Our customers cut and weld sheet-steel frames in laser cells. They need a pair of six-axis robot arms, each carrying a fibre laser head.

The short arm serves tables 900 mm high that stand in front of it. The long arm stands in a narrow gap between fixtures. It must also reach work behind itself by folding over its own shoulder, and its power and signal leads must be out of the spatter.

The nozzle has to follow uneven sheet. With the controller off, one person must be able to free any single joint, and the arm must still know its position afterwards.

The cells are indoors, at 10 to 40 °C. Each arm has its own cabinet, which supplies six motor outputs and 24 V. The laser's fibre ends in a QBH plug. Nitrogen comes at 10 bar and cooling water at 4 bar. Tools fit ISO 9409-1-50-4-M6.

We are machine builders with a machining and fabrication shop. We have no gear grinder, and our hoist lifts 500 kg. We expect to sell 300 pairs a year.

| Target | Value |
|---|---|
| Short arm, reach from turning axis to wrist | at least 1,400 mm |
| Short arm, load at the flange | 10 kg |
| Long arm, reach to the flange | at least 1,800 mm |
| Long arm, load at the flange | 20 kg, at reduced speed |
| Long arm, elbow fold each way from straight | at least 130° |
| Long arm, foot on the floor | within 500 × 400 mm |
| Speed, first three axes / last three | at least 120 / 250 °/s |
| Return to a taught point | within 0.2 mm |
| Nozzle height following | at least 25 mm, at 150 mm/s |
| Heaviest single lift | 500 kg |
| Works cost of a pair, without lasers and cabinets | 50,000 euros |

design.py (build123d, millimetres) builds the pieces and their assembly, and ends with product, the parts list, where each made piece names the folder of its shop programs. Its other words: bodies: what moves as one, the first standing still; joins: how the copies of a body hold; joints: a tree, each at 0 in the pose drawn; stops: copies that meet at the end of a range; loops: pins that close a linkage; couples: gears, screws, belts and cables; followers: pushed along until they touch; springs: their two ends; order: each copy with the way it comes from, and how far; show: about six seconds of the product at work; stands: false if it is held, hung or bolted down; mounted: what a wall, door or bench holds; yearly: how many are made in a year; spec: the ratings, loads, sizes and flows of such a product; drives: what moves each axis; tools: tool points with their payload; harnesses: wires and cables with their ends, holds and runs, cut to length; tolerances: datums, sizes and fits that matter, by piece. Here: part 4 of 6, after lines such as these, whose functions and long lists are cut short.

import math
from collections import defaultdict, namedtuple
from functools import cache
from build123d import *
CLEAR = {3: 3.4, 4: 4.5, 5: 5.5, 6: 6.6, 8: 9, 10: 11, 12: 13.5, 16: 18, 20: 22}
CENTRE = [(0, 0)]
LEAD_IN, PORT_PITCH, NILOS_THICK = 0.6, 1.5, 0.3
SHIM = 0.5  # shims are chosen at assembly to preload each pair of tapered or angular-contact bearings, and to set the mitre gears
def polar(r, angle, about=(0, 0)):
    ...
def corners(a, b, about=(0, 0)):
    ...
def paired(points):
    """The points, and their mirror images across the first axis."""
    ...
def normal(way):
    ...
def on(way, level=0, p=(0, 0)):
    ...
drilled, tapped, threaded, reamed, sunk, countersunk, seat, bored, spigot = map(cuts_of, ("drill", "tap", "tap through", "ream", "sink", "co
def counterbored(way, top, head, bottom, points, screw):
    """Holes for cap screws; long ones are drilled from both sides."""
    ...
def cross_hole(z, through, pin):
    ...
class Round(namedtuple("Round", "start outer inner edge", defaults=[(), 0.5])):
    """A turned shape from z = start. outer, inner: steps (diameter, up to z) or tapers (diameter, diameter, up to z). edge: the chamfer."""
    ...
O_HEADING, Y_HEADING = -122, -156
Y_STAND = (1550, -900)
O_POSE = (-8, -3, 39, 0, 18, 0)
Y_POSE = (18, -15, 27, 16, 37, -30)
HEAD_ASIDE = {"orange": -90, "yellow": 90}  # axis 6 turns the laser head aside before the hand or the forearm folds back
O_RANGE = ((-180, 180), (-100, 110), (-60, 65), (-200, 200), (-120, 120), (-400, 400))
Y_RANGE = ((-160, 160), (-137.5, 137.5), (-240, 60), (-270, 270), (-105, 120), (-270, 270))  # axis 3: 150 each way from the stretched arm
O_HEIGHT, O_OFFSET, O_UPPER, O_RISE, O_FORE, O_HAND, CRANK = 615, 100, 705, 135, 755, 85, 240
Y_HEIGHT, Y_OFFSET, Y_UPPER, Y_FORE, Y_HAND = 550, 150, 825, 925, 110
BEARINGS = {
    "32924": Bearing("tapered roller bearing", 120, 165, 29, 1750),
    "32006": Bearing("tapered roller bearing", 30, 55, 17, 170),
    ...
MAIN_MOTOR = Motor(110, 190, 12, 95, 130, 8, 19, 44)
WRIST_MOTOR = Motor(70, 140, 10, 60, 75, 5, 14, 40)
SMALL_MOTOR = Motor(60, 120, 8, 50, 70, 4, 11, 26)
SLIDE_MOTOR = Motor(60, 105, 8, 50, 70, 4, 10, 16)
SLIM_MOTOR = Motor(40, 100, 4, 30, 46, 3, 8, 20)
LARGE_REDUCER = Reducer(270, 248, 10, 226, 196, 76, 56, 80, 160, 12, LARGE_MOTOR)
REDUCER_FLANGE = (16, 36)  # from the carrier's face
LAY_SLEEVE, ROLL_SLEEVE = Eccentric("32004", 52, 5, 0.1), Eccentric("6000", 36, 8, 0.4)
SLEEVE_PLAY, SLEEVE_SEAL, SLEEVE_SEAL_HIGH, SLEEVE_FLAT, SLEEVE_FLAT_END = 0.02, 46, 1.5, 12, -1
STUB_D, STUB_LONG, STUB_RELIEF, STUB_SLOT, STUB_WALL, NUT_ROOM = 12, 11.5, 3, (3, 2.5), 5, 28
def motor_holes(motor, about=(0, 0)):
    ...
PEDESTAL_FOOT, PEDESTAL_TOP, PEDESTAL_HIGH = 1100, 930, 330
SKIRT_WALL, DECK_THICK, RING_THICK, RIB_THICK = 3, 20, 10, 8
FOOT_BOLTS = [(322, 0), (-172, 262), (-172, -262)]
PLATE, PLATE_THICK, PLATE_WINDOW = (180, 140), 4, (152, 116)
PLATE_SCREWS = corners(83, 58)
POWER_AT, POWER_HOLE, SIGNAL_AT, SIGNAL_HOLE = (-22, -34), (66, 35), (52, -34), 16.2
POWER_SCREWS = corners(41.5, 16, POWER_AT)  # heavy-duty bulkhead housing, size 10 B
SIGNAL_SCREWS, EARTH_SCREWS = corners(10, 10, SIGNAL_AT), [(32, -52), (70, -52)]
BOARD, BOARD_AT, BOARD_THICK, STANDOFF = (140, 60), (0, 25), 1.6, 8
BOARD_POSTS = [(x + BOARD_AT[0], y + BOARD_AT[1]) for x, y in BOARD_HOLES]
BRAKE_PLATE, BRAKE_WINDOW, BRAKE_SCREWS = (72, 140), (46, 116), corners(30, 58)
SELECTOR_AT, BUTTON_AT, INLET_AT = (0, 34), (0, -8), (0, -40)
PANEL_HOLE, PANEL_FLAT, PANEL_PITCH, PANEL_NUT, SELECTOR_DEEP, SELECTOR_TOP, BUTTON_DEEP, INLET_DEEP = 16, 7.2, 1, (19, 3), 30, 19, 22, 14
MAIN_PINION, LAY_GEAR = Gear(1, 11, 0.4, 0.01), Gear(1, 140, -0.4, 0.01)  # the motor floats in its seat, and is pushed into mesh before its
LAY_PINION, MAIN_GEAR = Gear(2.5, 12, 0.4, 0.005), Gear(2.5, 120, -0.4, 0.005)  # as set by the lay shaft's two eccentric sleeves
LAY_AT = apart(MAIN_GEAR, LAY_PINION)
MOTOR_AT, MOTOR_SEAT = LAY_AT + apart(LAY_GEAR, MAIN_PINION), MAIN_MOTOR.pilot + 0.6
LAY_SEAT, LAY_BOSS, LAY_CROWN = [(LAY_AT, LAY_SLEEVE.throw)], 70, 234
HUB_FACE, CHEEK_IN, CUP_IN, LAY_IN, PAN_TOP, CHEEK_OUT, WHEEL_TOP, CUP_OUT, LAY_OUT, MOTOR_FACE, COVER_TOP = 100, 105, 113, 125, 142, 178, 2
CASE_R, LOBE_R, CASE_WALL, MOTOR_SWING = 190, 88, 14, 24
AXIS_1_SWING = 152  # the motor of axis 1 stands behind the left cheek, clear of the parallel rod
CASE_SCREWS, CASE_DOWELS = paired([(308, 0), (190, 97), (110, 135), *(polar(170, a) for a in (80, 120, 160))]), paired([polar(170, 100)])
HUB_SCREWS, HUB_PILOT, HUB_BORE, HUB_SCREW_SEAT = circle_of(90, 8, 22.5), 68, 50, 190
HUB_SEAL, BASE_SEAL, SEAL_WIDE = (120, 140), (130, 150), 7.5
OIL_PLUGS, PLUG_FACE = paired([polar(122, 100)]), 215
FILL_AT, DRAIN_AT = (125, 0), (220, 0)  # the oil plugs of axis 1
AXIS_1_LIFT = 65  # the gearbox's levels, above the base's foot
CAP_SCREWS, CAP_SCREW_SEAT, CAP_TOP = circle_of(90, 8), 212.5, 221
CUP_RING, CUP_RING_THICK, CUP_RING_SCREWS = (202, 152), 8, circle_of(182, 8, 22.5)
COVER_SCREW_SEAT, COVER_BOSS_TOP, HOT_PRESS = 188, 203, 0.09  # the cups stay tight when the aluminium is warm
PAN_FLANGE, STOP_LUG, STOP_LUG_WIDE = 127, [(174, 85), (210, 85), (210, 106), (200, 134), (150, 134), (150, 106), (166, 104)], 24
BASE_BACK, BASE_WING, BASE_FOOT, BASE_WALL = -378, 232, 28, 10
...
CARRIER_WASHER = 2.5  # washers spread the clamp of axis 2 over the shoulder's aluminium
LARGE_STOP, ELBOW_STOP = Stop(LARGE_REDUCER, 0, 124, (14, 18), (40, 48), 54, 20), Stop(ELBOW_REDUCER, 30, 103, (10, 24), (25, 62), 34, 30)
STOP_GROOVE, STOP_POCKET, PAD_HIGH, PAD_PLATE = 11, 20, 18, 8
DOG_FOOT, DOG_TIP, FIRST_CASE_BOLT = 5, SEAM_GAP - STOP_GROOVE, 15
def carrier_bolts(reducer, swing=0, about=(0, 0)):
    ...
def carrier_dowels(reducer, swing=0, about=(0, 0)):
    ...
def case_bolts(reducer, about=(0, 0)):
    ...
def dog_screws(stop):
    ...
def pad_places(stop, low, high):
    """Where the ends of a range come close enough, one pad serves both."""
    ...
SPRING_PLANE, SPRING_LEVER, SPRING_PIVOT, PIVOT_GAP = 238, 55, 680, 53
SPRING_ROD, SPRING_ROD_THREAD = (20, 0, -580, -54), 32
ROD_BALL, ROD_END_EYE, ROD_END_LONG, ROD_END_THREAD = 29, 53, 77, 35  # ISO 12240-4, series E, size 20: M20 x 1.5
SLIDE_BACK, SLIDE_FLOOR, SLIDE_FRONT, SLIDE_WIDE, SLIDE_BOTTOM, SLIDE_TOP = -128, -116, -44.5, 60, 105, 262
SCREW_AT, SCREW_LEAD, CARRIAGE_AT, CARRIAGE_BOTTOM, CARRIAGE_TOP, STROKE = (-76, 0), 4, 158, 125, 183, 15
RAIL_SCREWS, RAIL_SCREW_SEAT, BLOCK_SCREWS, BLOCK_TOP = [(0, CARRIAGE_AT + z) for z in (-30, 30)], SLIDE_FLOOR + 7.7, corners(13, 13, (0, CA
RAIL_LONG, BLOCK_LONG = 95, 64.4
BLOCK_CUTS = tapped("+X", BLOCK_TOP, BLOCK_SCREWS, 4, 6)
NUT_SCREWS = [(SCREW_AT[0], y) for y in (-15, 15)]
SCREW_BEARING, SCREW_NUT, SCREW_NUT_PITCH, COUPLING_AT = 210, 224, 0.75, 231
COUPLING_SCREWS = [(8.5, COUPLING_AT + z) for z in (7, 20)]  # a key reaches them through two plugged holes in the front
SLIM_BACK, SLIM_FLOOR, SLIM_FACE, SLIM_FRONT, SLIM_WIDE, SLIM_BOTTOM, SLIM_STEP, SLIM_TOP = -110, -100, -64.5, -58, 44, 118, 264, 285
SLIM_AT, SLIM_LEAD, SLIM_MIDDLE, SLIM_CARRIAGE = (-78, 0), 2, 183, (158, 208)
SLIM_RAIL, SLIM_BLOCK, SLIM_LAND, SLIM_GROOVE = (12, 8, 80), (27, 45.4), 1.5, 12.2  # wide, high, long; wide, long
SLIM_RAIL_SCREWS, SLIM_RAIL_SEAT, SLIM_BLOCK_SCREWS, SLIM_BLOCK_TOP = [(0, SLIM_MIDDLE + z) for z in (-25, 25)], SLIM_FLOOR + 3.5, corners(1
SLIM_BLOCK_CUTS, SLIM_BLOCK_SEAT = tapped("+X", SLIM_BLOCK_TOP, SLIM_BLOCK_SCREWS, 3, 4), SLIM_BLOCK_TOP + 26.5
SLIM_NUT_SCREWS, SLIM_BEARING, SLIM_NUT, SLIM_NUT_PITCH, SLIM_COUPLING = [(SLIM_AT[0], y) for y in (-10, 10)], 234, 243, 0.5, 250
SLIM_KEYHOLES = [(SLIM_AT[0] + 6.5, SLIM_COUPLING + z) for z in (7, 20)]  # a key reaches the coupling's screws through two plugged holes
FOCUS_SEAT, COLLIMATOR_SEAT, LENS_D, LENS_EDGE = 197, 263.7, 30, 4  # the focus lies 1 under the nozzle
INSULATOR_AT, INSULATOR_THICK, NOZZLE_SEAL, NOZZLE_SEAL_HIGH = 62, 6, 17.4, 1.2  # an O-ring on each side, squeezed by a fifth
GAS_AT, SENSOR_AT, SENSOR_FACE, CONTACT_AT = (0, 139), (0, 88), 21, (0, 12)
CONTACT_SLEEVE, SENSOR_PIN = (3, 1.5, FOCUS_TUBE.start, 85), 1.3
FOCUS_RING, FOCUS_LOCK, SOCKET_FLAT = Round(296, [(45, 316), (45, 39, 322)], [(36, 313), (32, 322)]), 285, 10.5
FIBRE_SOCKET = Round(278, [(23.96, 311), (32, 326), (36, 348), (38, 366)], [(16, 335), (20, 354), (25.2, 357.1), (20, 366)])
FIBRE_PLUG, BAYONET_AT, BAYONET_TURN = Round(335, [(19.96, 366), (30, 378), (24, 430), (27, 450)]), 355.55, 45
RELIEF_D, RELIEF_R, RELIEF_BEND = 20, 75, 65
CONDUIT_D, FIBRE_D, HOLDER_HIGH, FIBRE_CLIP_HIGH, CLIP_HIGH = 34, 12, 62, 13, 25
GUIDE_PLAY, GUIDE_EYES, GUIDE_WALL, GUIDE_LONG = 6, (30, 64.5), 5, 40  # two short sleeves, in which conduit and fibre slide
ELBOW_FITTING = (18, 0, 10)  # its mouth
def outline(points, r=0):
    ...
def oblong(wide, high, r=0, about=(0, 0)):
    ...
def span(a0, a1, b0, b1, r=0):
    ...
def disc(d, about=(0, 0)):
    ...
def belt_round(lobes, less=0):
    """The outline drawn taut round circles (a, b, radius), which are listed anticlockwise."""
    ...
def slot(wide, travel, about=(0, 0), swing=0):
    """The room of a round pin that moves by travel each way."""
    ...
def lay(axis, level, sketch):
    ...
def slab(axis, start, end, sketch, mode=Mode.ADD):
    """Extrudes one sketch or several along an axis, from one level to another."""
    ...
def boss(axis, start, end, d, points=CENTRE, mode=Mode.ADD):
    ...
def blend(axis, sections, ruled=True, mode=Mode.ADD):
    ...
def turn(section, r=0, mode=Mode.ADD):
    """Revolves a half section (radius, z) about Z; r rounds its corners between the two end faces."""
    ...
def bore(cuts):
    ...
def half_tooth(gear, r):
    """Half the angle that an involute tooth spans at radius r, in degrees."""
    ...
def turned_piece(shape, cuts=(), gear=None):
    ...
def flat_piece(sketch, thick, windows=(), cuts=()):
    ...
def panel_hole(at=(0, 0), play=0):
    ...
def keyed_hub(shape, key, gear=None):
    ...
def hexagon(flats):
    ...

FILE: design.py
def make_turn_reducer_input():
    return keyed_hub(Round(2.5, [(43.9, 13)], [(WRIST_SHAFT, 13)]), WRIST_KEY)


def carrier_taps(reducer):
    crank = tapped("+Z", reducer.length - 7, [(0, -SPRING_LEVER)], 12, 22) if reducer == LARGE_REDUCER else []
    return tapped("-Z", 0, carrier_bolts(reducer), reducer.bolt, 2 * reducer.bolt) + reamed("-Z", 0, carrier_dowels(reducer), 6, 9) + crank


def input_gear(reducer):
    return reducer.carrier - 2 * reducer.offset - 2


def make_reducer_carrier(reducer):
    with BuildPart() as carrier:
        turn(Round(0, [(reducer.carrier, 20), (reducer.carrier + 8, 44), (reducer.carrier, reducer.length)], [(reducer.hollow, reducer.length)], 1))
        bore(sunk("-Z", 0, [(reducer.offset, 0)], input_gear(reducer) + 0.06, 26.05) + carrier_taps(reducer))
        if reducer == LARGE_REDUCER:
            bore(sunk("+Z", reducer.length, [(0, -SPRING_LEVER)], 20, 7))
    return carrier.part


def make_reducer_case(reducer):
    (start, end), body, inside = REDUCER_FLANGE, reducer.body - 0.05, reducer.carrier + 0.08
    shape = Round(6, [(body, start), (reducer.flange, end), (body, reducer.length - 1)], [(inside, 19.96), (inside + 8, 44.04), (inside, reducer.length - 1)], 1)
    return turned_piece(shape, drilled("+Z", end, case_bolts(reducer), CLEAR[reducer.screw], end - start))


def make_reducer_input(reducer):
    return turned_piece(Round(1, [(input_gear(reducer), 26)], [(reducer.motor.shaft + 0.02, 23), (0, 26)]))


def make_mitre_gear(shaft, hub, back, pin):
    """A straight mitre gear with its apex at the origin; one tooth points along X."""
    m, pitch, s = MITRE.module, MITRE.module * MITRE.teeth / 2, math.sqrt(0.5)
    virtual, toe = MITRE._replace(teeth=MITRE.teeth / s), 1 - MITRE_FACE * s / pitch
    heel = lambda h: (pitch + h * m * s, pitch - h * m * s)
    flank = [(heel(h)[0] / heel(h)[1], half_tooth(virtual, pitch / s + h * m) / s) for h in (-1.25, -0.5, 0.2, 1.05)]
    star = lambda z: outline([polar(slope * z, 360 * k / MITRE.teeth + side * a) for k in range(MITRE.teeth) for side in (-1, 1) for slope, a in flank[::-side]])
    root, top = heel(-1.5), heel(1)
    with BuildPart() as gear:
        turn([(0, root[1] * toe), (root[0] * toe, root[1] * toe), (top[0] * toe, top[1] * toe), top, root, (0, root[1])])
        blend("Z", [(9, star(9)), (20, star(20))], mode=Mode.INTERSECT)
        boss("Z", MITRE_FRONT, root[1], 18)
        boss("Z", root[1], back, hub)
        bore(sunk("+Z", back, CENTRE, shaft, back - 19) + drilled("+Z", back, CENTRE, min(shaft, 12), back) + cross_hole(pin, hub, 3))
    return gear.part


def make_power_socket():
    with BuildPart() as socket:
        slab("Z", 0, 4, oblong(93, 43, 4))
        slab("Z", 4, 28, oblong(73, 43, 6))
        slab("Z", 14, 28, oblong(66, 36, 3), Mode.SUBTRACT)
        slab("Z", -8, 0, oblong(POWER_HOLE[0] - 1, POWER_HOLE[1] - 1, 3))
        boss("Z", 0, 4, 4.5, corners(41.5, 16), Mode.SUBTRACT)
    return socket.part


def make_signal_socket():
    with BuildPart() as socket:
        slab("Z", 0, 3, oblong(27, 27, 3))
        turn(Round(-8, [(16, 3), (17, 20)], [(0, 8), (14, 20)], 0))
        boss("Z", 0, 3, 3.4, corners(10, 10), Mode.SUBTRACT)
    return socket.part


def selector_shaft():
    """A 6 mm shaft with a flat, for a push-on knob."""
    return (disc(6) - oblong(4, 8, 0, (3.5, 0))).face()


def make_brake_selector():
    with BuildPart() as selector:
        turn(Round(-SELECTOR_DEEP, [(34, 0)]))
        slab("Z", 0, 9, panel_hole())
        slab("Z", 9, SELECTOR_TOP, selector_shaft())
    return selector.part


def make_selector_knob():
    with BuildPart() as knob:
        turn(Round(9.5, [(26, 14)]))
        slab("Z", 14, 26, belt_round([(0, 8, 4), (0, -6, 6)]))
        slab("Z", 9, SELECTOR_TOP, selector_shaft(), Mode.SUBTRACT)
    return knob.part


def panel_part(deep, high, hollow):
    """A button or an inlet, which goes in from the front."""
    with BuildPart() as case:
        turn(Round(0, [(19, high)]))
        slab("Z", -deep, 0, panel_hole())
        boss("Z", high - hollow, high, 12, mode=Mode.SUBTRACT)
    return case.part


def make_standoff():
    with BuildPart() as post:
        slab("Z", 0, STANDOFF, hexagon(5.5))
        boss("Z", -PLATE_THICK, 0, 3)
        boss("Z", 2, STANDOFF, 3, mode=Mode.SUBTRACT)
    return post.part


def make_fitting(thread, flats, high, passage, socket=0):
    with BuildPart() as fitting:
        slab("Z", 0, high / 3, hexagon(flats))
        turn(Round(-min(thread, 9), [(thread, 0), (flats - 0.5, high)], edge=0))
        boss("Z", -10, high, passage, mode=Mode.SUBTRACT)
        if socket:
            boss("Z", 1, high, socket, mode=Mode.SUBTRACT)
    return fitting.part


def make_elbow_fitting():
    reach, _, high = ELBOW_FITTING
    with BuildPart() as fitting:
        slab("Z", 0, 4, hexagon(10))
        turn(Round(-5, [(5, 0), (9.5, high + 5.5)], edge=0))
        boss("X", 0, reach, 9, [(0, high)])
        boss("Z", -5, high + 2, 2.5, mode=Mode.SUBTRACT)
        boss("X", 0, reach, 2.2, [(0, high)], Mode.SUBTRACT)
    return fitting.part


def make_rail():
    with BuildPart() as rail:
        slab("Z", CARRIAGE_AT - RAIL_LONG / 2, CARRIAGE_AT + RAIL_LONG / 2, rail_section(0))
        bore(counterbored("+X", SLIDE_FLOOR + 13, RAIL_SCREW_SEAT, SLIDE_FLOOR, RAIL_SCREWS, 4))
    return rail.part


def rail_section(play):
    return outline(paired([(SLIDE_FLOOR + x, y + play) for x, y in ((13 + play, 7.5), (10.5, 7.5), (8.5, 5.5), (6.5, 7.5), (0, 7.5))]))


def make_rail_block():
    ends = CARRIAGE_AT - BLOCK_LONG / 2, CARRIAGE_AT + BLOCK_LONG / 2
    with BuildPart() as block:
        slab("Z", *ends, span(SLIDE_FLOOR + 4, BLOCK_TOP, -17, 17))
        slab("Z", *ends, rail_section(0.03), Mode.SUBTRACT)
        bore(BLOCK_CUTS)
    return block.part


def slim_rail_section(play):
    wide, high, _ = SLIM_RAIL
    return outline(paired([(SLIM_FLOOR + x, y + play) for x, y in ((high + play, wide / 2), (7, wide / 2), (6, wide / 2 - 1), (5, wide / 2), (0, wide / 2))]))


def make_slim_rail():
    with BuildPart() as rail:
        slab("Z", SLIM_MIDDLE - SLIM_RAIL[2] / 2, SLIM_MIDDLE + SLIM_RAIL[2] / 2, slim_rail_section(0))
        bore(counterbored("+X", SLIM_FLOOR + SLIM_RAIL[1], SLIM_RAIL_SEAT, SLIM_FLOOR, SLIM_RAIL_SCREWS, 3))
    return rail.part


def make_slim_rail_block():
    wide, long = SLIM_BLOCK
    ends = SLIM_MIDDLE - long / 2, SLIM_MIDDLE + long / 2
    with BuildPart() as block:
        slab("Z", *ends, span(SLIM_FLOOR + 3, SLIM_BLOCK_TOP, -wide / 2, wide / 2))
        slab("Z", *ends, slim_rail_section(0.03), Mode.SUBTRACT)
        bore(SLIM_BLOCK_CUTS)
    return block.part


def make_slim_coupling():
    screws = [(x - SLIM_AT[0], z) for x, z in SLIM_KEYHOLES]
    with BuildPart() as coupling:
        turn(Round(SLIM_COUPLING, [(10, SLIM_COUPLING + 1), (19, SLIM_COUPLING + 26)], [(5, SLIM_COUPLING + 13), (SLIM_MOTOR.shaft, SLIM_COUPLING + 26)]))
        slab("Y", -0.5, 0.5, [span(0, 10, z - 5, z + 5) for _, z in screws], Mode.SUBTRACT)
        boss("Y", -4.5, -10, 5, screws, Mode.SUBTRACT)
        slab("Y", -2.5, -4.5, [Pos(*p) * hexagon(2) for p in screws], Mode.SUBTRACT)
    return coupling.part


def make_slim_ball_nut():
    with BuildPart() as nut:
        slab("Z", 0, 4, oblong(16, 27, 4))
        boss("Z", -14, 0, 13.96)
        boss("Z", -14, 4, 8.06, mode=Mode.SUBTRACT)
        boss("Z", 0, 4, 3.4, [(0, y) for _, y in SLIM_NUT_SCREWS], Mode.SUBTRACT)
    return nut.part


def make_coupling():
    with BuildPart() as coupling:
        turn(Round(COUPLING_AT, [(16, COUPLING_AT + 1), (25, COUPLING_AT + 26)], [(8, COUPLING_AT + 13), (SLIDE_MOTOR.shaft, COUPLING_AT + 26)]))
        slab("X", -0.5, 0.5, [span(0, 13, z - 5, z + 5) for _, z in COUPLING_SCREWS], Mode.SUBTRACT)
        boss("X", 6, 13, 6, COUPLING_SCREWS, Mode.SUBTRACT)
        slab("X", 4, 6, [Pos(*p) * hexagon(2.5) for p in COUPLING_SCREWS], Mode.SUBTRACT)
    return coupling.part


def make_sensor_socket():
    """Its centre pin stands out of its PTFE bead, clear of the earthed tube."""
    with BuildPart() as socket:
        slab("Z", 0, 4, hexagon(8))
        turn(Round(CONTACT_AT[1] - 0.6 - SENSOR_FACE, [(SENSOR_PIN, -5), (5, 0), (7.5, 12)], edge=0))
    return socket.part


def make_insulator():
    return flat_piece(disc(30), INSULATOR_THICK, [disc(12), disc(3, CONTACT_AT)])


def make_ball_nut():
    with BuildPart() as nut:
        slab("Z", 0, 5, oblong(22, 38, 5))
        boss("Z", -28, 0, 19.96)
        boss("Z", -28, 5, 10.06, mode=Mode.SUBTRACT)
        boss("Z", 0, 5, 3.4, [(0, y) for _, y in NUT_SCREWS], Mode.SUBTRACT)
    return nut.part


def make_lens():
    with BuildPart() as lens:
        with BuildSketch(Plane.XZ):
            with BuildLine():
                Polyline((0, LENS_EDGE + 1.3), (0, 0), (LENS_D / 2 - 0.03, 0), (LENS_D / 2 - 0.03, LENS_EDGE), (12, LENS_EDGE))
                TangentArc((0, LENS_EDGE + 1.3), (12, LENS_EDGE), tangent=(1, 0))
            make_face()
        revolve(axis=Axis.Z)
    return lens.part


def make_lifting_eye():
    with BuildPart() as eye:
        turn(Round(-27, [(16, 0), (35, 4), (35, 20, 12)], edge=0))
        with Locations((0, 0, 32)):
            Torus(25, 6.5, rotation=(0, 90, 0))
    return eye.part


def make_plug(d, long, rim):
    return turned_piece(Round(-long, [(d, 0), (d + rim, 1), (d + rim, d - 6, 1 + rim / 2)], edge=0))


def make_fibre_socket():
    """A QBH receiver. Its bayonet holds the plug, its sleeve locks it, and its contacts close the laser's interlock loop, which runs in the fibre's cable."""
    with BuildPart() as socket:
        turn(FIBRE_SOCKET)
        slab("X", SOCKET_FLAT, 13, oblong(20, 11, 0, (0, FOCUS_LOCK)), Mode.SUBTRACT)
        slab("Z", BAYONET_AT, FIBRE_SOCKET.outer[-1][-1], slot(3.8, 11.3, swing=BAYONET_TURN), Mode.SUBTRACT)
    return socket.part


def make_fibre_plug():
    top = FIBRE_PLUG.outer[-1][-1]
    with BuildPart() as plug:
        turn(FIBRE_PLUG)
        boss("X", -12.3, 12.3, 3, [(0, BAYONET_AT)])
        revolve(lay("Z", top, disc(RELIEF_D)), Axis((-RELIEF_R, 0, top), (0, -1, 0)), RELIEF_BEND)
    return plug.part


def make_conduit_holder():
    """A ball on a post; it grips the conduit along X."""
    with BuildPart() as holder:
        turn(Round(-15, [(12, 0), (18, HOLDER_HIGH - 20)], edge=0))
        slab("Z", 0, 8, hexagon(24))
        with Locations((0, 0, HOLDER_HIGH)):
            Sphere(27, rotation=(0, 90, 0))
        boss("X", -30, 30, CONDUIT_D, [(0, HOLDER_HIGH)], Mode.SUBTRACT)
    return holder.part


def make_guide_rings():
    eyes = [((0, high), d + GUIDE_PLAY) for high, d in zip(GUIDE_EYES, (CONDUIT_D, FIBRE_D))]
    with BuildPart() as guide:
        for at, d in eyes:
            with BuildPart() as sleeve:
                boss("X", -GUIDE_LONG / 2, GUIDE_LONG / 2, d + 2 * GUIDE_WALL, [at])
                boss("X", -GUIDE_LONG / 2, GUIDE_LONG / 2, d, [at], Mode.SUBTRACT)
                fillet(sleeve.edges().filter_by(GeomType.CIRCLE), 2)
        turn(Round(-8, [(8, 0), (14, 8)], edge=0))
    return guide.part


def make_clip(*eyes):
    """A clip on an M8 stud; its eyes (height, bore) open along X."""
    with BuildPart() as clip:
        turn(Round(-8, [(8, 0), (14, 7)], edge=0))
        for high, d in eyes:
            boss("X", -9, 9, d + (12 if d > FIBRE_D else 5), [(0, high)])
        slab("X", -9, 9, [disc(d, (0, high)) for high, d in eyes], Mode.SUBTRACT)
    return clip.part


def make_rod_end():
    with BuildPart() as eye:
        boss("Y", -6.5, 6.5, ROD_END_EYE)
        turn(Round(18, [(12, 27.5, 34), (27.5, ROD_END_LONG - 10), (35, ROD_END_LONG)], edge=0))
        boss("Y", -8, 8, ROD_BALL + 0.04, mode=Mode.SUBTRACT)
        boss("Z", ROD_END_LONG - ROD_END_THREAD, ROD_END_LONG, SPRING_ROD[0], mode=Mode.SUBTRACT)
    return eye.part


# ---------------------------------------------------------------- where each copy stands, and the order of assembly

places, bodies, where = defaultdict(list), defaultdict(list, floor=[]), {}
joins, joints, couples, loops, drives, stops, followers, springs, tools, order = ([] for _ in range(10))
benches = [order]


def point(at, *p):
    return list((at * Pos(*p) if p else at).position)


def heading(at, way="+Z"):
    return list((at * Pos(Vector(way).normalized() if isinstance(way, tuple) else normal(way))).position - at.position)


def place(name, body, at):
    places[name].append(at)
    copy = f"{name}-{len(places[name])}"
    bodies[body].append(copy)
    where[copy] = at
    return copy


def way_in(at, way, travel):
    """travel: a distance along way, or straight moves from the copy's place outward."""
    if isinstance(travel, list):
        return {"path": [[round(a - b, 3) for a, b in zip(point(at, *move), point(at))] for move in travel]}
    return {"from": heading(at, way), "travel": travel}


def bring(copies, at, way, travel):
    benches[-1].append({"put": list(copies), **(way_in(at, way, travel) if benches[-1] and travel else {})})

def fit(name, body, at, way="+Z", travel=0, **held):
    """Places a copy and brings it in from way; held names its joins, such as press="Frame-1"."""
    copy = place(name, body, at)
    bring([copy], at, way, travel)
    joins.extend([copy, other, kind] for kind, others in held.items() for other in ([others] if isinstance(others, str) else others))
    return copy


class Group:
    """A sub-assembly that is built on the bench, then brought in."""

    def __init__(self, name, at, way, travel):
        self.name, self.step = name, way_in(at, way, travel)

    def __enter__(self):
        benches.append([])

    def __exit__(self, *_):
        steps = benches.pop()
        benches[-1] += [{"group": self.name, "steps": steps}, {"put": ["@" + self.name], **self.step}]


def several(name, body, at, way, level, points, travel, **held):
    copies = [place(name, body, at * on(way, level, p)) for p in points]
    bring(copies, at, way, travel)
    joins.extend([copy, other, kind] for kind, other in held.items() for copy in copies)
    return copies


def screws(size, body, at, way, level, points, deep=20):
    return several("Screw " + size, body, at, way, level, points, int(size.partition("x")[2]) + deep)


def bearing(name, at, inner, outer, way="+Z", travel=60, shaft=None, bore=None):
    """Both rings of a bearing, on the bodies inner and outer; shaft and bore are the copies that they are pressed to."""
    rings = place(f"Inner ring {name}", inner, at), place(f"Outer ring {name}", outer, at)
    bring(rings, at, way, travel)
    joins.extend([r, other, "press"] for r, other in zip(rings, (shaft, bore)) if other)
    return rings


def cup(name, at, way, travel, bore):
    """The outer ring of a tapered bearing in Orange's frame; its cone is pressed on the shaft beforehand."""
    fit(f"Outer ring {name}", O[1], at, way, travel, press=bore)


def coming(name):
    return f"{name}-{len(places[name]) + 1}"


def cross_pin(long, body, at, z, *held):
    return fit(f"Pin 3x{long}", body, at * on("+X", -long / 2, (0, z)), "+Z", long + 6, press=held)


def hinge(name, on_body, at, way="+Z", moves=None, **more):
    joints.append({"name": name, "type": "hinge", "on": on_body, "moves": moves or name, "at": point(at), "axis": heading(at, way), **more})


def geared(name, on_body, at, drive, ratio, between, **more):
    """A shaft that turns about the z of at, in step with another joint."""
    hinge(name, on_body, at)
    couples.append({"follows": name, "drive": drive, "ratio": ratio, "between": list(between), **more})


def meshed(first, a, second, b):
    """The place second, turned about its z until gear b on it meshes with gear a at first."""
    bevel = (first.position - second.position).length < 0.01
    toward = lambda p, q: (p.inverse() * q * Pos(0, 0, bevel)).position
    one, two = (math.degrees(math.atan2(v.Y, v.X)) for v in (toward(first, second), toward(second, first)))
    sense = -1 if Vector(heading(first)).dot(Vector(heading(second))) < -0.5 else 1
    return second * Rot(0, 0, (two - sense * (0.5 - one * a.teeth / 360) * 360 / b.teeth) % (360 / b.teeth))


def servo(kind, motor, body, name, at, turned=None, long=None, rotor=None):
    """A motor on the face at, whose rotor is the body name."""
    parts = place(f"{kind} motor", body, at), place(rotor or f"{kind} rotor", name, turned or at)
    bring(parts, at, "-Z", long or motor.reach + 15)
    screws(f"M{motor.screw}x{ {3: 10, 4: 16, 5: 20, 8: 25}[motor.screw]}", body, at, "-Z", -motor.flange, motor_holes(motor), motor.length)
    return parts


def drive(joint, by, rated, peak, speed, **more):
    drives.append({"joint": joint, "by": list(by), "rated": rated, "peak": peak, "speed": speed, "brake": True, **more})


def links(robot, base, steps, pose, ranges):
    """The frames of an arm's seven links, with the six axes between them."""
    frames, names = [base], ["floor", *(f"{robot} {n}" for n in ("shoulder", "upper arm", "elbow", "forearm", "hand", "flange"))]
    for k, (step, way, angle, (low, high)) in enumerate(zip(steps, ("+Z", "+Y", "+Y", "+X", "+Y", "+X"), pose, ranges)):
        frames.append(frames[-1] * Pos(*step) * Rot(*(normal(way) * angle)))
        folds_back = k == 4 or (robot, k) == ("yellow", 2)
        first = {"after": {f"{robot} 6": HEAD_ASIDE[robot] - pose[5]}} if folds_back else {}
        if (robot, k) == ("orange", 1):  # axis 3 holds the forearm square to the upper arm, so that the wrist passes the pedestal
            first = {"after": {"orange 3": -pose[2]}}
        hinge(f"{robot} {k + 1}", names[k], frames[-1], way, names[k + 1], range=[low - angle, high - angle], **first)
    return frames, names


(O0, O1, O2, O3, O4, O5, O6), O = links("orange", Pos(0, 0, PEDESTAL_HIGH) * Rot(0, 0, O_HEADING), [(0, 0, 0), (O_OFFSET, 0, O_HEIGHT), (0, 0, O_UPPER), (0, 0, O_RISE), (O_FORE, 0, 0), (0, 0, 0)], O_POSE, O_RANGE)
(Y0, Y1, Y2, Y3, Y4, Y5, Y6), Y = links("yellow", Pos(*Y_STAND) * Rot(0, 0, Y_HEADING), [(0, 0, 0), (Y_OFFSET, 0, Y_HEIGHT), (0, 0, Y_UPPER), (0, 0, 0), (Y_FORE, 0, 0), (0, 0, 0)], Y_POSE, Y_RANGE)


def build_pedestal():
    floor = Rot(0, 0, O_HEADING)
    foot = fit("Pedestal ring", "floor", floor)
    ribs = [fit("Pedestal rib", "floor", floor * Rot(0, 0, a) * on("-Y", RIB_THICK / 2, (0, RING_THICK)), "+Y", 40, weld=foot) for a in range(30, 360, 60)]
    deck = fit("Pedestal deck", "floor", floor * Pos(0, 0, PEDESTAL_HIGH - SKIRT_WALL - DECK_THICK), "+Z", 40, weld=ribs)
    fit("Pedestal skirt", "floor", floor, "+Z", 350, weld=[deck, foot])


def build_connector_plate(robot, at):
    with Group(f"{robot} connector plate", at, "+Z", 60):
        fit("Connector plate", "floor", at)
        fit("Power socket", "floor", at * on("+Z", PLATE_THICK, POWER_AT), "+Z", 30)
        screws("M4x8", "floor", at, "+Z", PLATE_THICK + 4, POWER_SCREWS, 30)
        fit("Signal socket", "floor", at * on("+Z", PLATE_THICK, SIGNAL_AT), "+Z", 30)
        screws("M3x6", "floor", at, "+Z", PLATE_THICK + 3, SIGNAL_SCREWS)
        several("Earth screw", "floor", at, "-Z", 0, EARTH_SCREWS[:1], 28)
        several("Earth screw", "floor", at, "+Z", PLATE_THICK, EARTH_SCREWS[1:], 28)
        several("Standoff", "floor", at, "-Z", 0, BOARD_POSTS, 20)
        fit("Resolver board", "floor", at * on("-Z", -STANDOFF, BOARD_AT), "+Z", 20)
        screws("M3x6", "floor", at, "-Z", -STANDOFF - BOARD_THICK, BOARD_POSTS)
    screws("M5x12", "floor", at, "+Z", PLATE_THICK, PLATE_SCREWS)


def build_brake_release(robot, at):
    front = lambda p: at * on("+Z", PLATE_THICK, p)
    with Group(f"{robot} brake release", at, "+Z", 60):
        fit("Brake plate", "floor", at)
        selector = fit("Brake selector", "floor", at * Pos(*SELECTOR_AT), "-Z", 25)
        fit("Panel nut", "floor", front(SELECTOR_AT), "+Z", 25)
        fit("Selector knob", "floor", at * Pos(*SELECTOR_AT), "+Z", 20, press=selector)
        fit("Brake button", "floor", front(BUTTON_AT), "+Z", 35)
        fit("Release inlet", "floor", front(INLET_AT), "+Z", 30)
        several("Panel nut", "floor", at, "-Z", 0, [BUTTON_AT, INLET_AT], 30)
    screws("M5x12", "floor", at, "+Z", PLATE_THICK, BRAKE_SCREWS)


def build_lay_shaft(name, at, way, sealed=False):
    with Group(name, at, way, 110):
        shaft, cone = fit("Lay shaft", name, at), at * Pos(0, 0, LAY_OUT - BEARINGS["32004"].width)
        fit("Lay key", name, at, "+X", 20)
        wheel = fit("Lay wheel", name, at, "+Z", 45, press=shaft)
        if sealed:
            fit("Lay Nilos ring", name, cone, "+Z", 30)
        fit("Inner ring 32004", name, cone * Pos(0, 0, NILOS_THICK * sealed), "+Z", 30, press=shaft)
        return shaft, wheel


def build_output_wheel(name, body, at, way, shims=()):
    with Group(f"{name} wheel", at, way, 110):
        wheel = fit("Output wheel", body, at)
        for side, level in zip(("-Z", "+Z"), shims):
            fit("Hub shim", body, at * Pos(0, 0, level), side, 60)
        for side, level in (("-Z", CUP_IN), ("+Z", CHEEK_OUT)):
            fit("Inner ring 32924", body, at * Pos(0, 0, level), side, 60, press=wheel)
        return wheel


def build_lay_bearing(name, case, lay_at, housing, travel, outer=False):
    """A bearing in its eccentric sleeve, whose stub and nut stand outside the housing."""
    at = case * Pos(*LAY_SEAT[0], LAY_OUT + SHIM if outer else LAY_IN) * Rot(0, 180 * outer, 0)
    fit("Sleeve O-ring", O[1], at * Pos(0, 0, SLEEVE_SEAL_HIGH / 2 - LAY_SLEEVE.floor), "+Z", travel)
    sleeve = fit("Lay sleeve", O[1], at, "+Z", travel + STUB_LONG)
    fit("Thin nut", O[1], at * on("-Z", -LAY_SLEEVE.floor - STUB_WALL), "+Z", 25)
    if outer:
        fit("Lay cap", O[1], case * Pos(*LAY_SEAT[0], LAY_CROWN), "+Z", 15, press=housing)
        fit("Lay shim", O[1], lay_at * Pos(0, 0, LAY_OUT), "-Z", travel)
        cup("32004", lay_at * Pos(0, 0, LAY_OUT - BEARINGS["32004"].width), "-Z", travel, sleeve)
    else:
        bearing("32004", lay_at * Pos(0, 0, LAY_IN), name, O[1], "+Z", travel, bore=sleeve)


def build_main_drive(axis, case, lay_at, lay, wheel, output, ratio, **more):
    name, motor_at = f"orange {axis}", case * on("-Z", MOTOR_FACE, (MOTOR_AT, 0))
    fit("Motor O-ring", O[1], motor_at * Pos(0, 0, -0.8), "-Z", 15)
    motor = servo("Main", MAIN_MOTOR, O[1], f"{name} rotor", motor_at * Rot(0, 0, 90 if axis == 1 else 0), meshed(lay_at, LAY_GEAR, motor_at, MAIN_PINION))
    geared(f"{name} lay shaft", O[1], lay_at * Pos(0, 0, 170), output, ratio * MAIN_GEAR.teeth / LAY_PINION.teeth, (lay[0], wheel))
    geared(f"{name} rotor", O[1], motor_at, f"{name} lay shaft", LAY_GEAR.teeth / MAIN_PINION.teeth, (motor[1], lay[1]))
    drive(name, motor, 960, 2000, 150, **more)  # 8 N m x 127.3 x 0.95


def build_cup_ring(at):
    fit("Cup ring", O[1], at, "+Z", 60)
    several("Countersunk screw", O[1], at, "+Z", CUP_RING_THICK, CUP_RING_SCREWS, 60)


def build_orange_base():
    fit("Base", "floor", O0, "+Z", 60)
    several("Washer M16", "floor", O0, "+Z", BASE_FOOT, FOOT_BOLTS, 170)
    several("Foot bolt", "floor", O0, "+Z", BASE_FOOT + 3, FOOT_BOLTS, 170)
    several("Base plug", "floor", O0, "+Z", BASE_PLUG_FACE, BASE_PLUGS, 30, press="Base-1")
    peg = fit("Stop peg", "stop peg", O0 * Pos(*PEG_AT), "+Z", 80)
    buffers = several("Peg buffer", "floor", O0, "+Z", PEG_FLOOR, [(PEG_AT[0], s * (CHANNEL_END - PEG_BUFFER[1] / 2)) for s in (-1, 1)], 80, press="Base-1")
    fit("Keeper plate", "floor", O0 * Pos(0, 0, PEG_PAD), "+Z", 50)
    several("Keeper screw", "floor", O0, "+Z", PEG_PAD + KEEPER_THICK, KEEPER_SCREWS, 60)
    joints.append({"name": "stop peg", "type": "slide", "on": "floor", "moves": "stop peg", "at": point(O0, *PEG_AT, PEG_PAD - 15), "axis": heading(O0, "+Y"), "range": [-PEG_TRAVEL, PEG_TRAVEL]})
    stops.extend({"joint": "stop peg", "at": s * PEG_TRAVEL, "between": [peg, buffer]} for s, buffer in zip((-1, 1), buffers))
    followers.append({"joint": "stop peg", "between": [peg, "Gear pan-1"], "pushed": True})
    case, wheel_at, name = O1 * Pos(0, 0, AXIS_1_LIFT) * Rot(0, 0, AXIS_1_SWING), O0 * Pos(0, 0, AXIS_1_LIFT), "orange 1 lay shaft"
    lay_at = meshed(wheel_at, MAIN_GEAR, case * Pos(LAY_AT, 0), LAY_PINION)
    with Group("orange frame", O1, "+Z", 60):
        frame = fit("Frame", O[1], O1)
        several("Oil plug", O[1], O1, "+Z", FRAME_DECK, [FILL_AT], 30)
        several("Oil plug", O[1], O1, "-Y", LEVEL_FACE, [LEVEL_AT], 30)
        several("Base plug", O[1], O1, "+Y", SIGHT_FACE, [SIGHT_AT], 30, press=frame)
        fit("Base seal", O[1], case * on("-Z", CUP_OUT + 1 + SEAL_WIDE), "+Z", 90, press=frame)
        cup("32924", case * Pos(0, 0, CHEEK_OUT), "-Z", 90, frame)
        build_lay_bearing(name, case * Pos(0, 0, NILOS_THICK), lay_at * Pos(0, 0, NILOS_THICK), frame, 100, outer=True)
        lay = build_lay_shaft(name, lay_at, "-Z", sealed=True)
        build_cup_ring(case * on("-Z", CHEEK_OUT))
        wheel = build_output_wheel("orange 1", "floor", wheel_at, "-Z")
        several("Pin 8x20", O[1], case, "-Z", PAN_TOP + 10, CASE_DOWELS, 70, press=frame)
        with Group("gear pan", case, "-Z", 70):
            pan = fit("Gear pan", O[1], case)
            several("Oil plug", O[1], case, "-Z", PAN_FLANGE, [DRAIN_AT], 30)
            fit("Base seal", O[1], case * Pos(0, 0, CHEEK_IN), "+Z", 50, press=pan)
            cup("32924", case * Pos(0, 0, CUP_IN), "+Z", 50, pan)
            build_cup_ring(case * on("+Z", PAN_TOP))
            build_lay_bearing(name, case, lay_at, pan, 40)
        screws("M8x30", O[1], case, "-Z", PAN_FLANGE, CASE_SCREWS, 30)
        fit("Hub ring", "floor", wheel_at, "-Z", 40, press=wheel)
    screws("M12x110", "floor", wheel_at, "+Z", HUB_SCREW_SEAT, HUB_SCREWS, 40)
    over_apron = [(0, 0, 90), (*polar(450, O_POSE[0]), 0)]
    fit("Cap shim", "floor", wheel_at * Pos(0, 0, WHEEL_TOP), "+Z", over_apron)
    with Group("hub cap", wheel_at, "+Z", over_apron):
        cap = fit("Hub cap", "floor", wheel_at)
        fit("Cable guide", "floor", wheel_at, "+Z", 30, press=cap)
    screws("M8x20", "floor", wheel_at, "+Z", CAP_SCREW_SEAT, CAP_SCREWS)
    build_main_drive(1, case, lay_at, lay, wheel, "orange 1", 1)
    for s in (1, -1):
        ear = O1 * on("+X", EAR_LUG[1]) if s > 0 else O1 * Pos(EAR_LUG[1] + EAR_THICK, 0) * Rot(0, 0, 180) * on("+X")
        fit("Lifting ear", O[1], ear, "+Y", 40)
        screws("M8x20", O[1], O1, "+X", EAR_LUG[1] + EAR_THICK, [(s * y, z) for y, z in EAR_SCREWS])
    fit("Fibre clip", O[1], O1 * on("-Y", LUG_IN, LUG_CLIP) * Rot(0, 0, LUG_CLIP_SWING), "+Z", [(0, 0, 20), (100, 0, 0)])


def build_orange_shoulder():
    crank_at = O2 * Rot(0, O_POSE[2], 0)
    hinge("orange crank", O[1], crank_at, "+Y")
    with Group("orange upper arm", O1, "+X", 520):
        arm = fit("Upper arm", O[2], O2)
        for x, at in BUFFERS:
            fit("Buffer", O[2], O2 * on("+X", x, at), "+Z", 40)
            screws("M8x20", O[2], O2, "+X", x + 8, [at])
        for face in (*DOG_SEATS, ROD_STOP):
            fit("Arm pad", O[2], O2 * on(face), "+Z", 20)
            several("Hatch screw", O[2], O2, face, ARM_PAD_SCREW_SEAT, CENTRE, 30)
        for k, (way, s) in enumerate((("+Y", 1), ("-Y", -1))):
            bearing("32006", O3 * on(way, s * (ARM_EYE_FACE - 17)), O[3], O[2], shaft=f"Elbow journal-{k + 1}", bore=arm)
            fit("Nilos ring", O[3], O3 * on(way, s * ARM_EYE_FACE), "+Z", 60)
        bearing("6916", O2 * on("+Y", ARM_LEFT - 16), "orange crank", O[2], shaft="Crank-1", bore=arm)
        fit("Crank", "orange crank", crank_at, "+Y", 70)
    for axis, way, s, body, output, link in ((2, "-Y", -1, O[2], "orange 2", O2), (3, "+Y", 1, "orange crank", "orange crank", crank_at)):
        case, wheel_at, name = O1 * Pos(O_OFFSET, 0, O_HEIGHT) * Rot(0, 90 + MOTOR_SWING, 0) * on(way), link * on(way), f"orange {axis} lay shaft"
        lay_at = meshed(wheel_at, MAIN_GEAR, case * Pos(LAY_AT, 0), LAY_PINION)
        fit("Hub seal", O[1], case * Pos(0, 0, CHEEK_IN), "+Z", 90, press="Frame-1")
        cup("32924", case * Pos(0, 0, CUP_IN), "+Z", 90, "Frame-1")
        build_lay_bearing(name, case, lay_at, "Frame-1", 80)
        wheel = build_output_wheel(f"orange {axis}", body, wheel_at, "+Z", (PAN_TOP, CHEEK_OUT - SHIM))
        screws("M12x110", body, wheel_at, "+Z", HUB_SCREW_SEAT, HUB_SCREWS, 30)
        lay = build_lay_shaft(name, lay_at, "+Z")
        several("Pin 8x20", O[1], case, "+Z", CHEEK_OUT - 10, CASE_DOWELS, 60, press="Frame-1")
        with Group(f"gear cover {axis}", case, "+Z", 60):
            cover = fit("Gear cover", O[1], case)
            cup("32924", case * Pos(0, 0, CHEEK_OUT), "-Z", 50, cover)
            build_lay_bearing(name, case, lay_at, cover, 60, outer=True)
            several("Oil plug", O[1], case, "+Z", PLUG_FACE, OIL_PLUGS, 30)
        screws("M8x25", O[1], case, "+Z", COVER_SCREW_SEAT, CASE_SCREWS, 45)
        build_main_drive(axis, case, lay_at, lay, wheel, output, -s, **({"with": "orange 2"} if axis == 3 else {}))
    return crank_at


def build_mitre(body, at, *shaft):
    gear = fit("Mitre gear", body, at, "-Z", 30)
    cross_pin(20, body, at, MITRE_PIN, gear, *shaft)
    return gear


def build_hand(robot, names, kind, hand, tilt, flange):
    """The tilt body with the reducer of axis 6, its input shaft and the flange; gives the shaft's mitre gear."""
    axis, nose, name, piece = tilt * on("+X"), nose_of(hand), f"{robot} hand shaft", lambda n: (kind + n).capitalize()
    with Group(names[5], tilt, "+X", 140):
        body = fit(piece("tilt body"), names[5], tilt)
        with Group(name, axis, "+Z", hand):
            shaft = fit(piece("hand shaft"), name, axis)
            bearing("3203", axis * Pos(0, 0, nose - HAND_BEARING), name, names[5], "+Z", 40, shaft, body)
            gear = build_mitre(name, axis, shaft)
            fit("Wrist key", name, axis * Pos(0, 0, nose + HAND_KEY_AT), "+X", 30)
        unit = place("Turn reducer input", name, axis * Pos(0, 0, nose)), place("Turn reducer output", names[6], flange * on("+X", nose)), place("Turn reducer case", names[5], axis * Pos(0, 0, nose))
        bring(unit, axis, "+Z", 30)
        joins.append([unit[0], shaft, "glue"])
        screws("M3x30", names[5], axis, "+Z", nose + TURN_CASE_LONG, TURN_CASE_SCREWS)
        face = flange * on("+X", hand)
        with Group(f"{robot} tool flange", face, "+Z", 20):
            plate = fit("Tool flange", names[6], face)
            several("Pin 6x16", names[6], face, "+Z", -8, FLANGE_DOWEL, 20, press=plate)
        screws("M4x12", names[6], flange, "+X", hand + FLANGE_SCREW_SEAT, TURN_SCREWS)
    geared(name, names[5], axis * Pos(0, 0, nose - HAND_BEARING / 2), f"{robot} 6", -WAVE_RATIO, unit[:2], unit=True)
    return gear


def build_tilt_reducer(robot, names, wrist, tilt):
    """The reducer in the left cheek, whose bearing carries the tilt body."""
    at, name = wrist * on("+Y"), f"{robot} tilt input"
    unit = place("Tilt reducer input", name, at), place("Tilt reducer output", names[5], tilt * on("+Y")), place("Tilt reducer case", names[4], at)
    bring(unit, at, "+Z", 70)
    screws("M4x12", names[4], at, "+Z", CHEEK_SCREW_SEAT, TILT_CASE_SCREWS, 30)
    screws("M5x60", names[5], tilt, "-Y", TILT_SCREW_SEAT, TILT_SCREWS, 60)
    geared(name, names[4], at * Pos(0, 0, POCKET_FLOOR), f"{robot} 5", -WAVE_RATIO, unit[:2], unit=True)
    return name, unit[0]


def build_cross_shaft(robot, names, wrist, mitre):
    """The shaft in the right cheek that steadies the tilt body and drives axis 6."""
    name, at = f"{robot} cross shaft", meshed(where[mitre], MITRE, wrist * on("-Y"), MITRE)
    with Group(name, at, "+Z", 80):
        shaft = fit("Cross shaft", name, at)
        bearing("6905", at * Pos(0, 0, CROSS_COLLAR), name, names[4], "+Z", 35, shaft)
        bearing("6905", at * Pos(0, 0, MITRE_BACK), name, names[5], "-Z", 35, shaft)
        gear = build_mitre(name, at, shaft)
        fit("Wrist key", name, at * Pos(0, 0, WRIST_KEY_AT), "+X", 30)
    fit("Trunnion", names[4], wrist * on("-Y"), "+Z", 60)
    screws("M4x12", names[4], wrist, "-Y", -CHEEK_SCREW_SEAT, TRUNNION_SCREWS, 30)
    geared(name, names[5], at * Pos(0, 0, 32), f"{robot} hand shaft", -1, (gear, mitre))
    return name, shaft


def build_orange_wrist():
    wrist = O4 * Pos(O_FORE, 0, 0)
    housing = fit("Wrist housing", O[4], wrist)
    mitre = build_hand("orange", O, "", O_HAND, O5, O6)
    inputs = (tilt_name, _), (turn_name, _) = build_tilt_reducer("orange", O, wrist, O5), build_cross_shaft("orange", O, wrist, mitre)
    tilt_wheel, turn_wheel = (fit("Cheek wheel", name, where[shaft], "+Z", 30, glue=shaft) for name, shaft in inputs)
    idler_at = meshed(where[tilt_wheel], CHEEK_GEAR, wrist * on("+Y", 0, (IDLER_AT, 0)), IDLER_GEAR)
    left = meshed(idler_at, IDLER_GEAR, wrist * on("+Y", 0, (TILT_APEX, 0)), TILT_PINION)
    right = meshed(where[turn_wheel], CHEEK_GEAR, wrist * on("-Y", 0, (TURN_APEX, 0)), TURN_PINION)
    outer_mitre, inner_mitre = meshed(left, MITRE, wrist * on("-X", TILT_APEX), MITRE), meshed(right, MITRE, wrist * on("-X", TURN_APEX), MITRE)
    outer_at, inner_at = outer_mitre * on("-Z", O_FORE + TILT_APEX), inner_mitre * on("-Z", O_FORE + TURN_APEX)
    outer, inner = "orange outer shaft", "orange inner shaft"
    with Group("wrist shafts", wrist, "-X", 100):
        tube = fit("Outer shaft", outer, outer_at)
        fit("Needle bearing", outer, outer_at * Pos(0, 0, OUTER_SHAFT[3] - 22), "+Z", 30, press=tube)
        bearing("6904", outer_mitre * Pos(0, 0, WIDE_MITRE_BACK), outer, O[4], "-Z", 35, tube, housing)
        wide = fit("Wide mitre gear", outer, outer_mitre, "-Z", 25)
        for way, s in (("+X", 1), ("-X", -1)):
            fit("Pin 3x8", outer, outer_mitre * on(way, s * 6, (0, WIDE_MITRE_PIN)), "+Z", 20, press=[wide, tube])
        with Group(inner, inner_at, "-Z", 900):
            rod = fit("Inner shaft", inner, inner_at)
            fit("Steady sleeve", inner, inner_at, "-Z", 440, press=rod)
        fit("Needle bearing", outer, outer_at * Pos(0, 0, OUTER_SHAFT[2]), "-Z", 50, press=tube)
        along = wrist * on("+X")
        for k, body in enumerate((outer, inner)):
            fit("Thrust race", body, along * Pos(0, 0, THRUST_AT + k * THRUST_WIDE / 2), "+Z", 85)
        fit("Mitre spacer", inner, along, "+Z", 80)
        fit("Mitre shim", inner, along * Pos(0, 0, MITRE_SHIMS[0]), "+Z", 60)
        narrow = fit("Narrow mitre gear", inner, inner_mitre, "-Z", 60)
        cross_pin(20, inner, inner_mitre, MITRE_PIN, narrow, rod)
        fit("Mitre shim", inner, along * Pos(0, 0, MITRE_SHIMS[1]), "+Z", 45)
        fit("Tip spacer", inner, along, "+Z", 45)
        bearing("6700", inner_at * Pos(0, 0, O_FORE + TIP_BEARING), inner, O[4], "+Z", 15, rod, housing)
    fit("Bearing shim", O[4], along * Pos(0, 0, WIDE_BEARING - SHIM), "-Z", 800)
    fit("Bearing cap", O[4], along, "-Z", 800)
    screws("M4x12", O[4], along, "-Z", BEARING_CAP.start, BEARING_CAP_SCREWS)
    idler = coming("Idler")
    geared("orange idler", O[4], idler_at * Pos(0, 0, 60), tilt_name, -CHEEK_GEAR.teeth / IDLER_GEAR.teeth, (idler, tilt_wheel))
    for piece, at, keeper, driver, ratio, mate, shaft, shaft_at, shaft_gear in (
            ("Tilt pinion", left, TILT_KEEPER, "orange idler", -IDLER_GEAR.teeth / TILT_PINION.teeth, idler, outer, outer_at, wide),
            ("Turn pinion", right, TURN_KEEPER, turn_name, -CHEEK_GEAR.teeth / TURN_PINION.teeth, turn_wheel, inner, inner_at, narrow)):
        name = "orange " + piece.lower()
        with Group(name, at, "+Z", 65):
            pinion = fit(piece, name, at)
            fit("Pinion keeper", O[4], wrist * on(keeper), "-Z", 45)
            bearing("3203", at * Pos(0, 0, 31), name, O[4], "-Z", 45, pinion, housing)
            gear = build_mitre(name, at, pinion)
        screws("M4x12", O[4], wrist, keeper, PINION_KEEPER_THICK, PINION_KEEPER_SCREWS)
        geared(name, O[4], at * Pos(0, 0, 40), driver, ratio, (pinion, mate))
        geared(shaft, O[4], shaft_at, name, 1, (shaft_gear, gear))
    stud = fit("Idler stud", O[4], idler_at, "+Z", 40, press=housing)
    with Group("orange idler", idler_at, "+Z", 30):
        fit("Idler", "orange idler", idler_at)
        bearing("6800", idler_at * Pos(0, 0, GEAR_IN), O[4], "orange idler", "-Z", 20, stud, idler)
    for way in ("+Y", "-Y"):
        cover = fit("Wrist cover", O[4], wrist * on(way), "+Z", 20)
        screws("M3x10", O[4], wrist * on(way), "+Z", SIDE_SCREW_SEAT, SIDE_SCREWS)
        fit("Wrist plug", O[4], wrist * on(way) * Pos(0, 0, SIDE_COVER_TOP), "+Z", 20, press=cover)
    return outer_at, inner_at

def build_orange_elbow(crank_at):
    fixed, axis = O3 * on("+X", 0, TUBE_AT), O4 * on("+X")
    with Group("orange elbow", O3, "+Z", 160):
        housing = fit("Elbow housing", O[3], O3)
        bearing("71916", fixed * Pos(0, 0, FRONT_BEARING), O[4], O[3], "+Z", 130, "Spindle-1", housing)
        fit("Spindle seal", O[3], fixed * on("-Z", SPINDLE_SEAL_AT), "+Z", 240, press=housing)
        bearing("71916", fixed * Pos(0, 0, REAR_BEARING), O[4], O[3], "-Z", 230, "Spindle-1", housing)
        name, lay_at = "orange roll shaft", meshed(axis, SPINDLE_GEAR, O3 * on("+X", 0, ROLL_LAY_AT), ROLL_PINION)
        sleeve = fit("Roll sleeve", O[3], O3 * on("-X", ROLL_FLOOR, ROLL_SEAT) * Rot(0, 0, 180 - ROLL_LAY_ANGLE), "+Z", 220)
        several("Rocking screw", O[3], O3, ROLL_SET, SLEEVE_FLAT + 19.98, ROLL_SET_SCREWS, 50)
        bearing("6000", lay_at * Pos(0, 0, ELBOW_FLOOR), name, O[3], "-Z", 220, bore=sleeve)
        with Group("orange forearm", axis, "+Z", 350):
            fit("Forearm tube", O[4], axis)
            fit("Spindle", O[4], axis, "-Z", 20)
            screws("M8x30", O[4], axis, "-Z", 160, FOREARM_SCREWS)
        fit("Spindle shim", O[4], axis * Pos(0, 0, SPINDLE.start), "-Z", 220)
        wheel = fit("Spindle wheel", O[4], axis, "-Z", 220)
        screws("M6x35", O[4], axis, "-Z", SPINDLE_WHEEL.start, SPINDLE_SCREWS)
        with Group("orange wrist", axis, "+Z", 800):
            outer_at, inner_at = build_orange_wrist()
        for y, z in WRIST_SCREWS:
            several("Screw M8x30", O[4], O4, "+X", O_FORE + WRIST_SCREW_SEAT, [(y, z)], [(108, 0, 0), (0, 0, 2 * z)])
        bearing("6904", axis * Pos(0, 0, SPINDLE_WHEEL.start), "orange outer shaft", O[4], "-Z", 200, "Outer shaft-1")  # on the two wrist shafts of ground bar, inner rings are a push fit
        outer = fit("Outer wheel", "orange outer shaft", outer_at, "-Z", 160)
        for way, s in (("+X", 1), ("-X", -1)):
            fit("Pin 3x8", "orange outer shaft", outer_at * on(way, s * 7, (0, OUTER_PIN)), "+Z", 20, press=[outer, "Outer shaft-1"])
        inner = fit("Inner wheel", "orange inner shaft", inner_at, "-Z", 130)
        cross_pin(20, "orange inner shaft", inner_at, INNER_PIN, inner, "Inner shaft-1")
        with Group(name, lay_at, "-Z", 220):
            shaft = fit("Roll shaft", name, lay_at)
            roll = fit("Roll wheel", name, lay_at, "-Z", 45)
            cross_pin(20, name, lay_at, ROLL_PIN, roll, shaft)
            bearing("6000", lay_at * Pos(0, 0, ROLL_SHAFT.start), name, O[3], "-Z", 20, shaft, "Wrist gear case-1")
        geared(name, O[3], lay_at * Pos(0, 0, -130), "orange 4", -SPINDLE_GEAR.teeth / ROLL_PINION.teeth, (shaft, wheel))
        several("Pin 6x16", O[3], O3, "-X", ELBOW_BACK + 8, GEAR_CASE_DOWELS, 20, press=housing)
        with Group("wrist gear case", O3, "-X", 180):
            case = fit("Wrist gear case", O[3], O3)
            fit("Tail bearing", O[3], axis * Pos(0, 0, INNER_SHAFT[2]), "+Z", 110, press=case)
        screws("M6x90", O[3], O3, "-X", -183, GEAR_CASE_SCREWS)
        several("Oil plug", O[3], O3, "-Y", CASE_PLUG_FACE, CASE_PLUGS, 30)
        for k, rotor, pinion, driven, mate, gear, rated, peak, speed in (
                (4, "Roll rotor", WRIST_PINION, name, roll, ROLL_GEAR, 90, 100, 360),
                (5, "Tilt rotor", OUTER_PINION, "orange outer shaft", outer, OUTER_GEAR, 45, 90, 360),
                (6, "Turn rotor", INNER_PINION, "orange inner shaft", inner, INNER_GEAR, 15, 30, 450)):
            face = O3 * on("+X", CASE_BACK, WRIST_MOTORS_AT[k - 4]) * Rot(0, 0, 180 * (k > 4))
            motor = servo("Wrist", WRIST_MOTOR, O[3], f"orange {k} rotor", face, meshed(where[mate], gear, face, pinion), 70, rotor)
            geared(f"orange {k} rotor", O[3], face, driven, -gear.teeth / pinion.teeth, (motor[1], mate))
            drive(f"orange {k}", motor, rated, peak, speed, **({"with": f"orange {k - 1}"} if k > 4 else {}))  # motor 6 turns with axis 4 as well
        at = O3 * on("+X", MOTOR_COVER_RIM)
        with Group("motor plate", at, "-Z", 50):
            fit("Motor plate", O[3], at)
            several("Conduit gland", O[3], at, "+Z", MOTOR_PLATE_THICK, [GLAND_AT], 20)
        several("Hatch screw", O[3], at, "-Z", 0, MOTOR_PLATE_SCREWS, 30)
        several("Lead clip", O[3], O3, CASE_CLIP, 0, CENTRE, 20)
    for way in ("+Y", "-Y"):
        fit("Elbow journal", O[3], O3 * on(way), "+Z", 90)
    fit("Tie rod", O[3], O3 * on("-Y"), "+Z", 290)
    for way in ("+Y", "-Y"):
        at = O3 * on(way)
        fit("Washer M12", O[3], at * Pos(0, 0, 121), "+Z", 30)
        fit("Lock nut", O[3], at * Pos(0, 0, 123.5), "+Z", 30)
        fit("Ring nut", O[3], at * Pos(0, 0, FORK_OUT), "+Z", 45)
        cap_at = at * Rot(0, 0, 45 if way == "+Y" else -45)
        fit("Elbow cap", O[3], cap_at, "+Z", 45)
        several("Set screw", O[3], cap_at, "+X", 40.98, [CAP_LOCK], 20)
    with Group("parallel rod", O2, "-X", 200):
        rod = fit("Parallel rod", "orange rod", crank_at * Pos(-CRANK, 0, 0) * Rot(0, -O_POSE[2], 0))
        for body, link in (("orange crank", crank_at), (O[3], O3)):
            bearing("3205", link * on("+Y", -10.3, (-CRANK, 0)), body, "orange rod", "-Z", 50, f"Rod pin-{1 + (body == O[3])}", rod)
            fit("Rod spacer", body, link * on("+Y", 0, (-CRANK, 0)), "+Z", 30)
    for body, link in (("orange crank", crank_at), (O[3], O3)):
        fit("Rod pin", body, link * on("+Y", 0, (-CRANK, 0)), "-Z", 75)
        screws("M10x40", body, link, "+Y", 68, [(-CRANK, 0)], 45)
    hinge("orange rod", O[3], O3 * Pos(-CRANK, 0, 0), "+Y")
    loops.append({"between": ["orange rod", "orange crank"], "at": point(crank_at, -CRANK, 0, 0), "axis": heading(O2, "+Y")})


def stop_piece(stop, name):
    return f"Elbow stop {name}" if stop == ELBOW_STOP else f"Stop {name}"


def build_pads(housing, body, stop, face, low, high):
    for pocket in pad_places(stop, low, high):
        at = where[housing] * face * pocket * Pos(0, 0, -PAD_HIGH - 0.5)
        with Group(coming(stop_piece(stop, "pad")).lower(), at, "+Z", 40):
            pad = fit(stop_piece(stop, "pad"), body, at, press=housing)
            for way, s in (("+Y", 1), ("-Y", -1)):
                fit(stop_piece(stop, "plate"), body, at * Pos(0, s * (stop.pad[1] + PAD_PLATE) / 2), way, 20, glue=pad)


def build_reducer(kind, reducer, name, carrier_at, carrier_body, case_at, case_body, stop=None):
    """Screws a reducer's case into the link that lies on the bench."""
    parts = [place(f"{kind} reducer case", case_body, case_at), place(f"{kind} reducer carrier", carrier_body, carrier_at), place(f"{kind} reducer input", f"{name} rotor", carrier_at * Pos(reducer.offset, 0))]
    bring(parts, case_at, "-Z", reducer.length + 20)
    at = case_at * Rot(0, 0, stop.swing if stop else 0)
    screws(f"M{reducer.screw}x35", case_body, at, "-Z", REDUCER_FLANGE[0], case_bolts(reducer)[2:-2] if stop else case_bolts(reducer))
    if stop:
        fit(stop_piece(stop, "dog"), case_body, at, "-Z", 40)
        screws(f"M{reducer.screw}x{35 + DOG_FOOT}", case_body, at, "-Z", REDUCER_FLANGE[0] - DOG_FOOT, dog_screws(stop))
    several("Pin 6x16", carrier_body, carrier_at, "-Z", 8, carrier_dowels(reducer), 20, press=parts[1])
    return parts


def bolt_carrier(reducer, at, body, wall, washers=False):
    if washers:
        several("Washer M12", body, at, "-Z", -wall, carrier_bolts(reducer), 365)
    screws("M12x45" if reducer.bolt == 12 else "M8x25", body, at, "-Z", -wall - CARRIER_WASHER * washers, carrier_bolts(reducer), 320)


def build_drive(kind, reducer, name, at, body, parts, wall, reach, ratio, rated, peak, speed):
    face = at * Pos(reducer.offset, 0, -wall)
    motor = servo(kind, reducer.motor, body, f"{name} rotor", face, long=reach)
    joins.append([motor[1], parts[2], "glue"])  # retaining compound holds the input gear on the shaft, and the key that comes with it carries the torque
    geared(f"{name} rotor", body, face, name, ratio, (parts[2], parts[0]), unit=True)
    drive(name, motor, rated, peak, speed)


def build_yellow_wrist():
    wrist, pulleys = Y4 * Pos(Y_FORE, 0, 0), ("Large pulley", "Small pulley")
    fit("Wrist fork", Y[4], wrist)
    mitre = build_hand("yellow", Y, "long ", Y_HAND, Y5, Y6)
    inputs = build_tilt_reducer("yellow", Y, wrist, Y5), build_cross_shaft("yellow", Y, wrist, mitre)
    for k, ((driven, shaft), rating) in enumerate(zip(inputs, ((47, 85, 360), (15, 30, 870)))):
        name, side = f"yellow {5 + k} rotor", wrist * Rot(180 * k, 0, 0)
        face = side * on("+Y", BELT_MOTOR_FACE, BELT_MOTOR_AT)
        fit("Motor bracket", Y[4], face, "-X", 30)
        screws("M6x16", Y[4], face, "-X", ANGLE_FRONT - ANGLE_THICK, ANGLE_SCREWS, 80)
        motor = place("Belt motor", Y[4], face), place("Belt rotor", name, face)
        bring(motor, face, "-Z", [(0, 0, -30), (-80, 0, 0)])
        screws("M4x12", Y[4], face, "+Z", ANGLE_THICK, motor_holes(SMALL_MOTOR), 40)
        wheels = fit(pulleys[1 - k], name, face * Pos(0, 0, -BELT_MOTOR_FACE), "+Z", 45, glue=motor[1]), fit(pulleys[k], driven, where[shaft], "+Z", 45, glue=shaft)
        belt = place("Belt", Y[4], side * on("+Y") * Rot(0, 0, -BELT_SWING) * Pos(k * BELT_SPAN, 0) * Rot(0, 0, 180 * k))
        benches[-1].append({"put": [belt], "in_place": "threaded"})
        hinge(name, Y[4], face)
        couples.append({"follows": name, "drive": driven, "between": list(wheels), "belt": belt})
        drive(f"yellow {5 + k}", motor, *rating, **({"with": "yellow 5"} if k else {}))
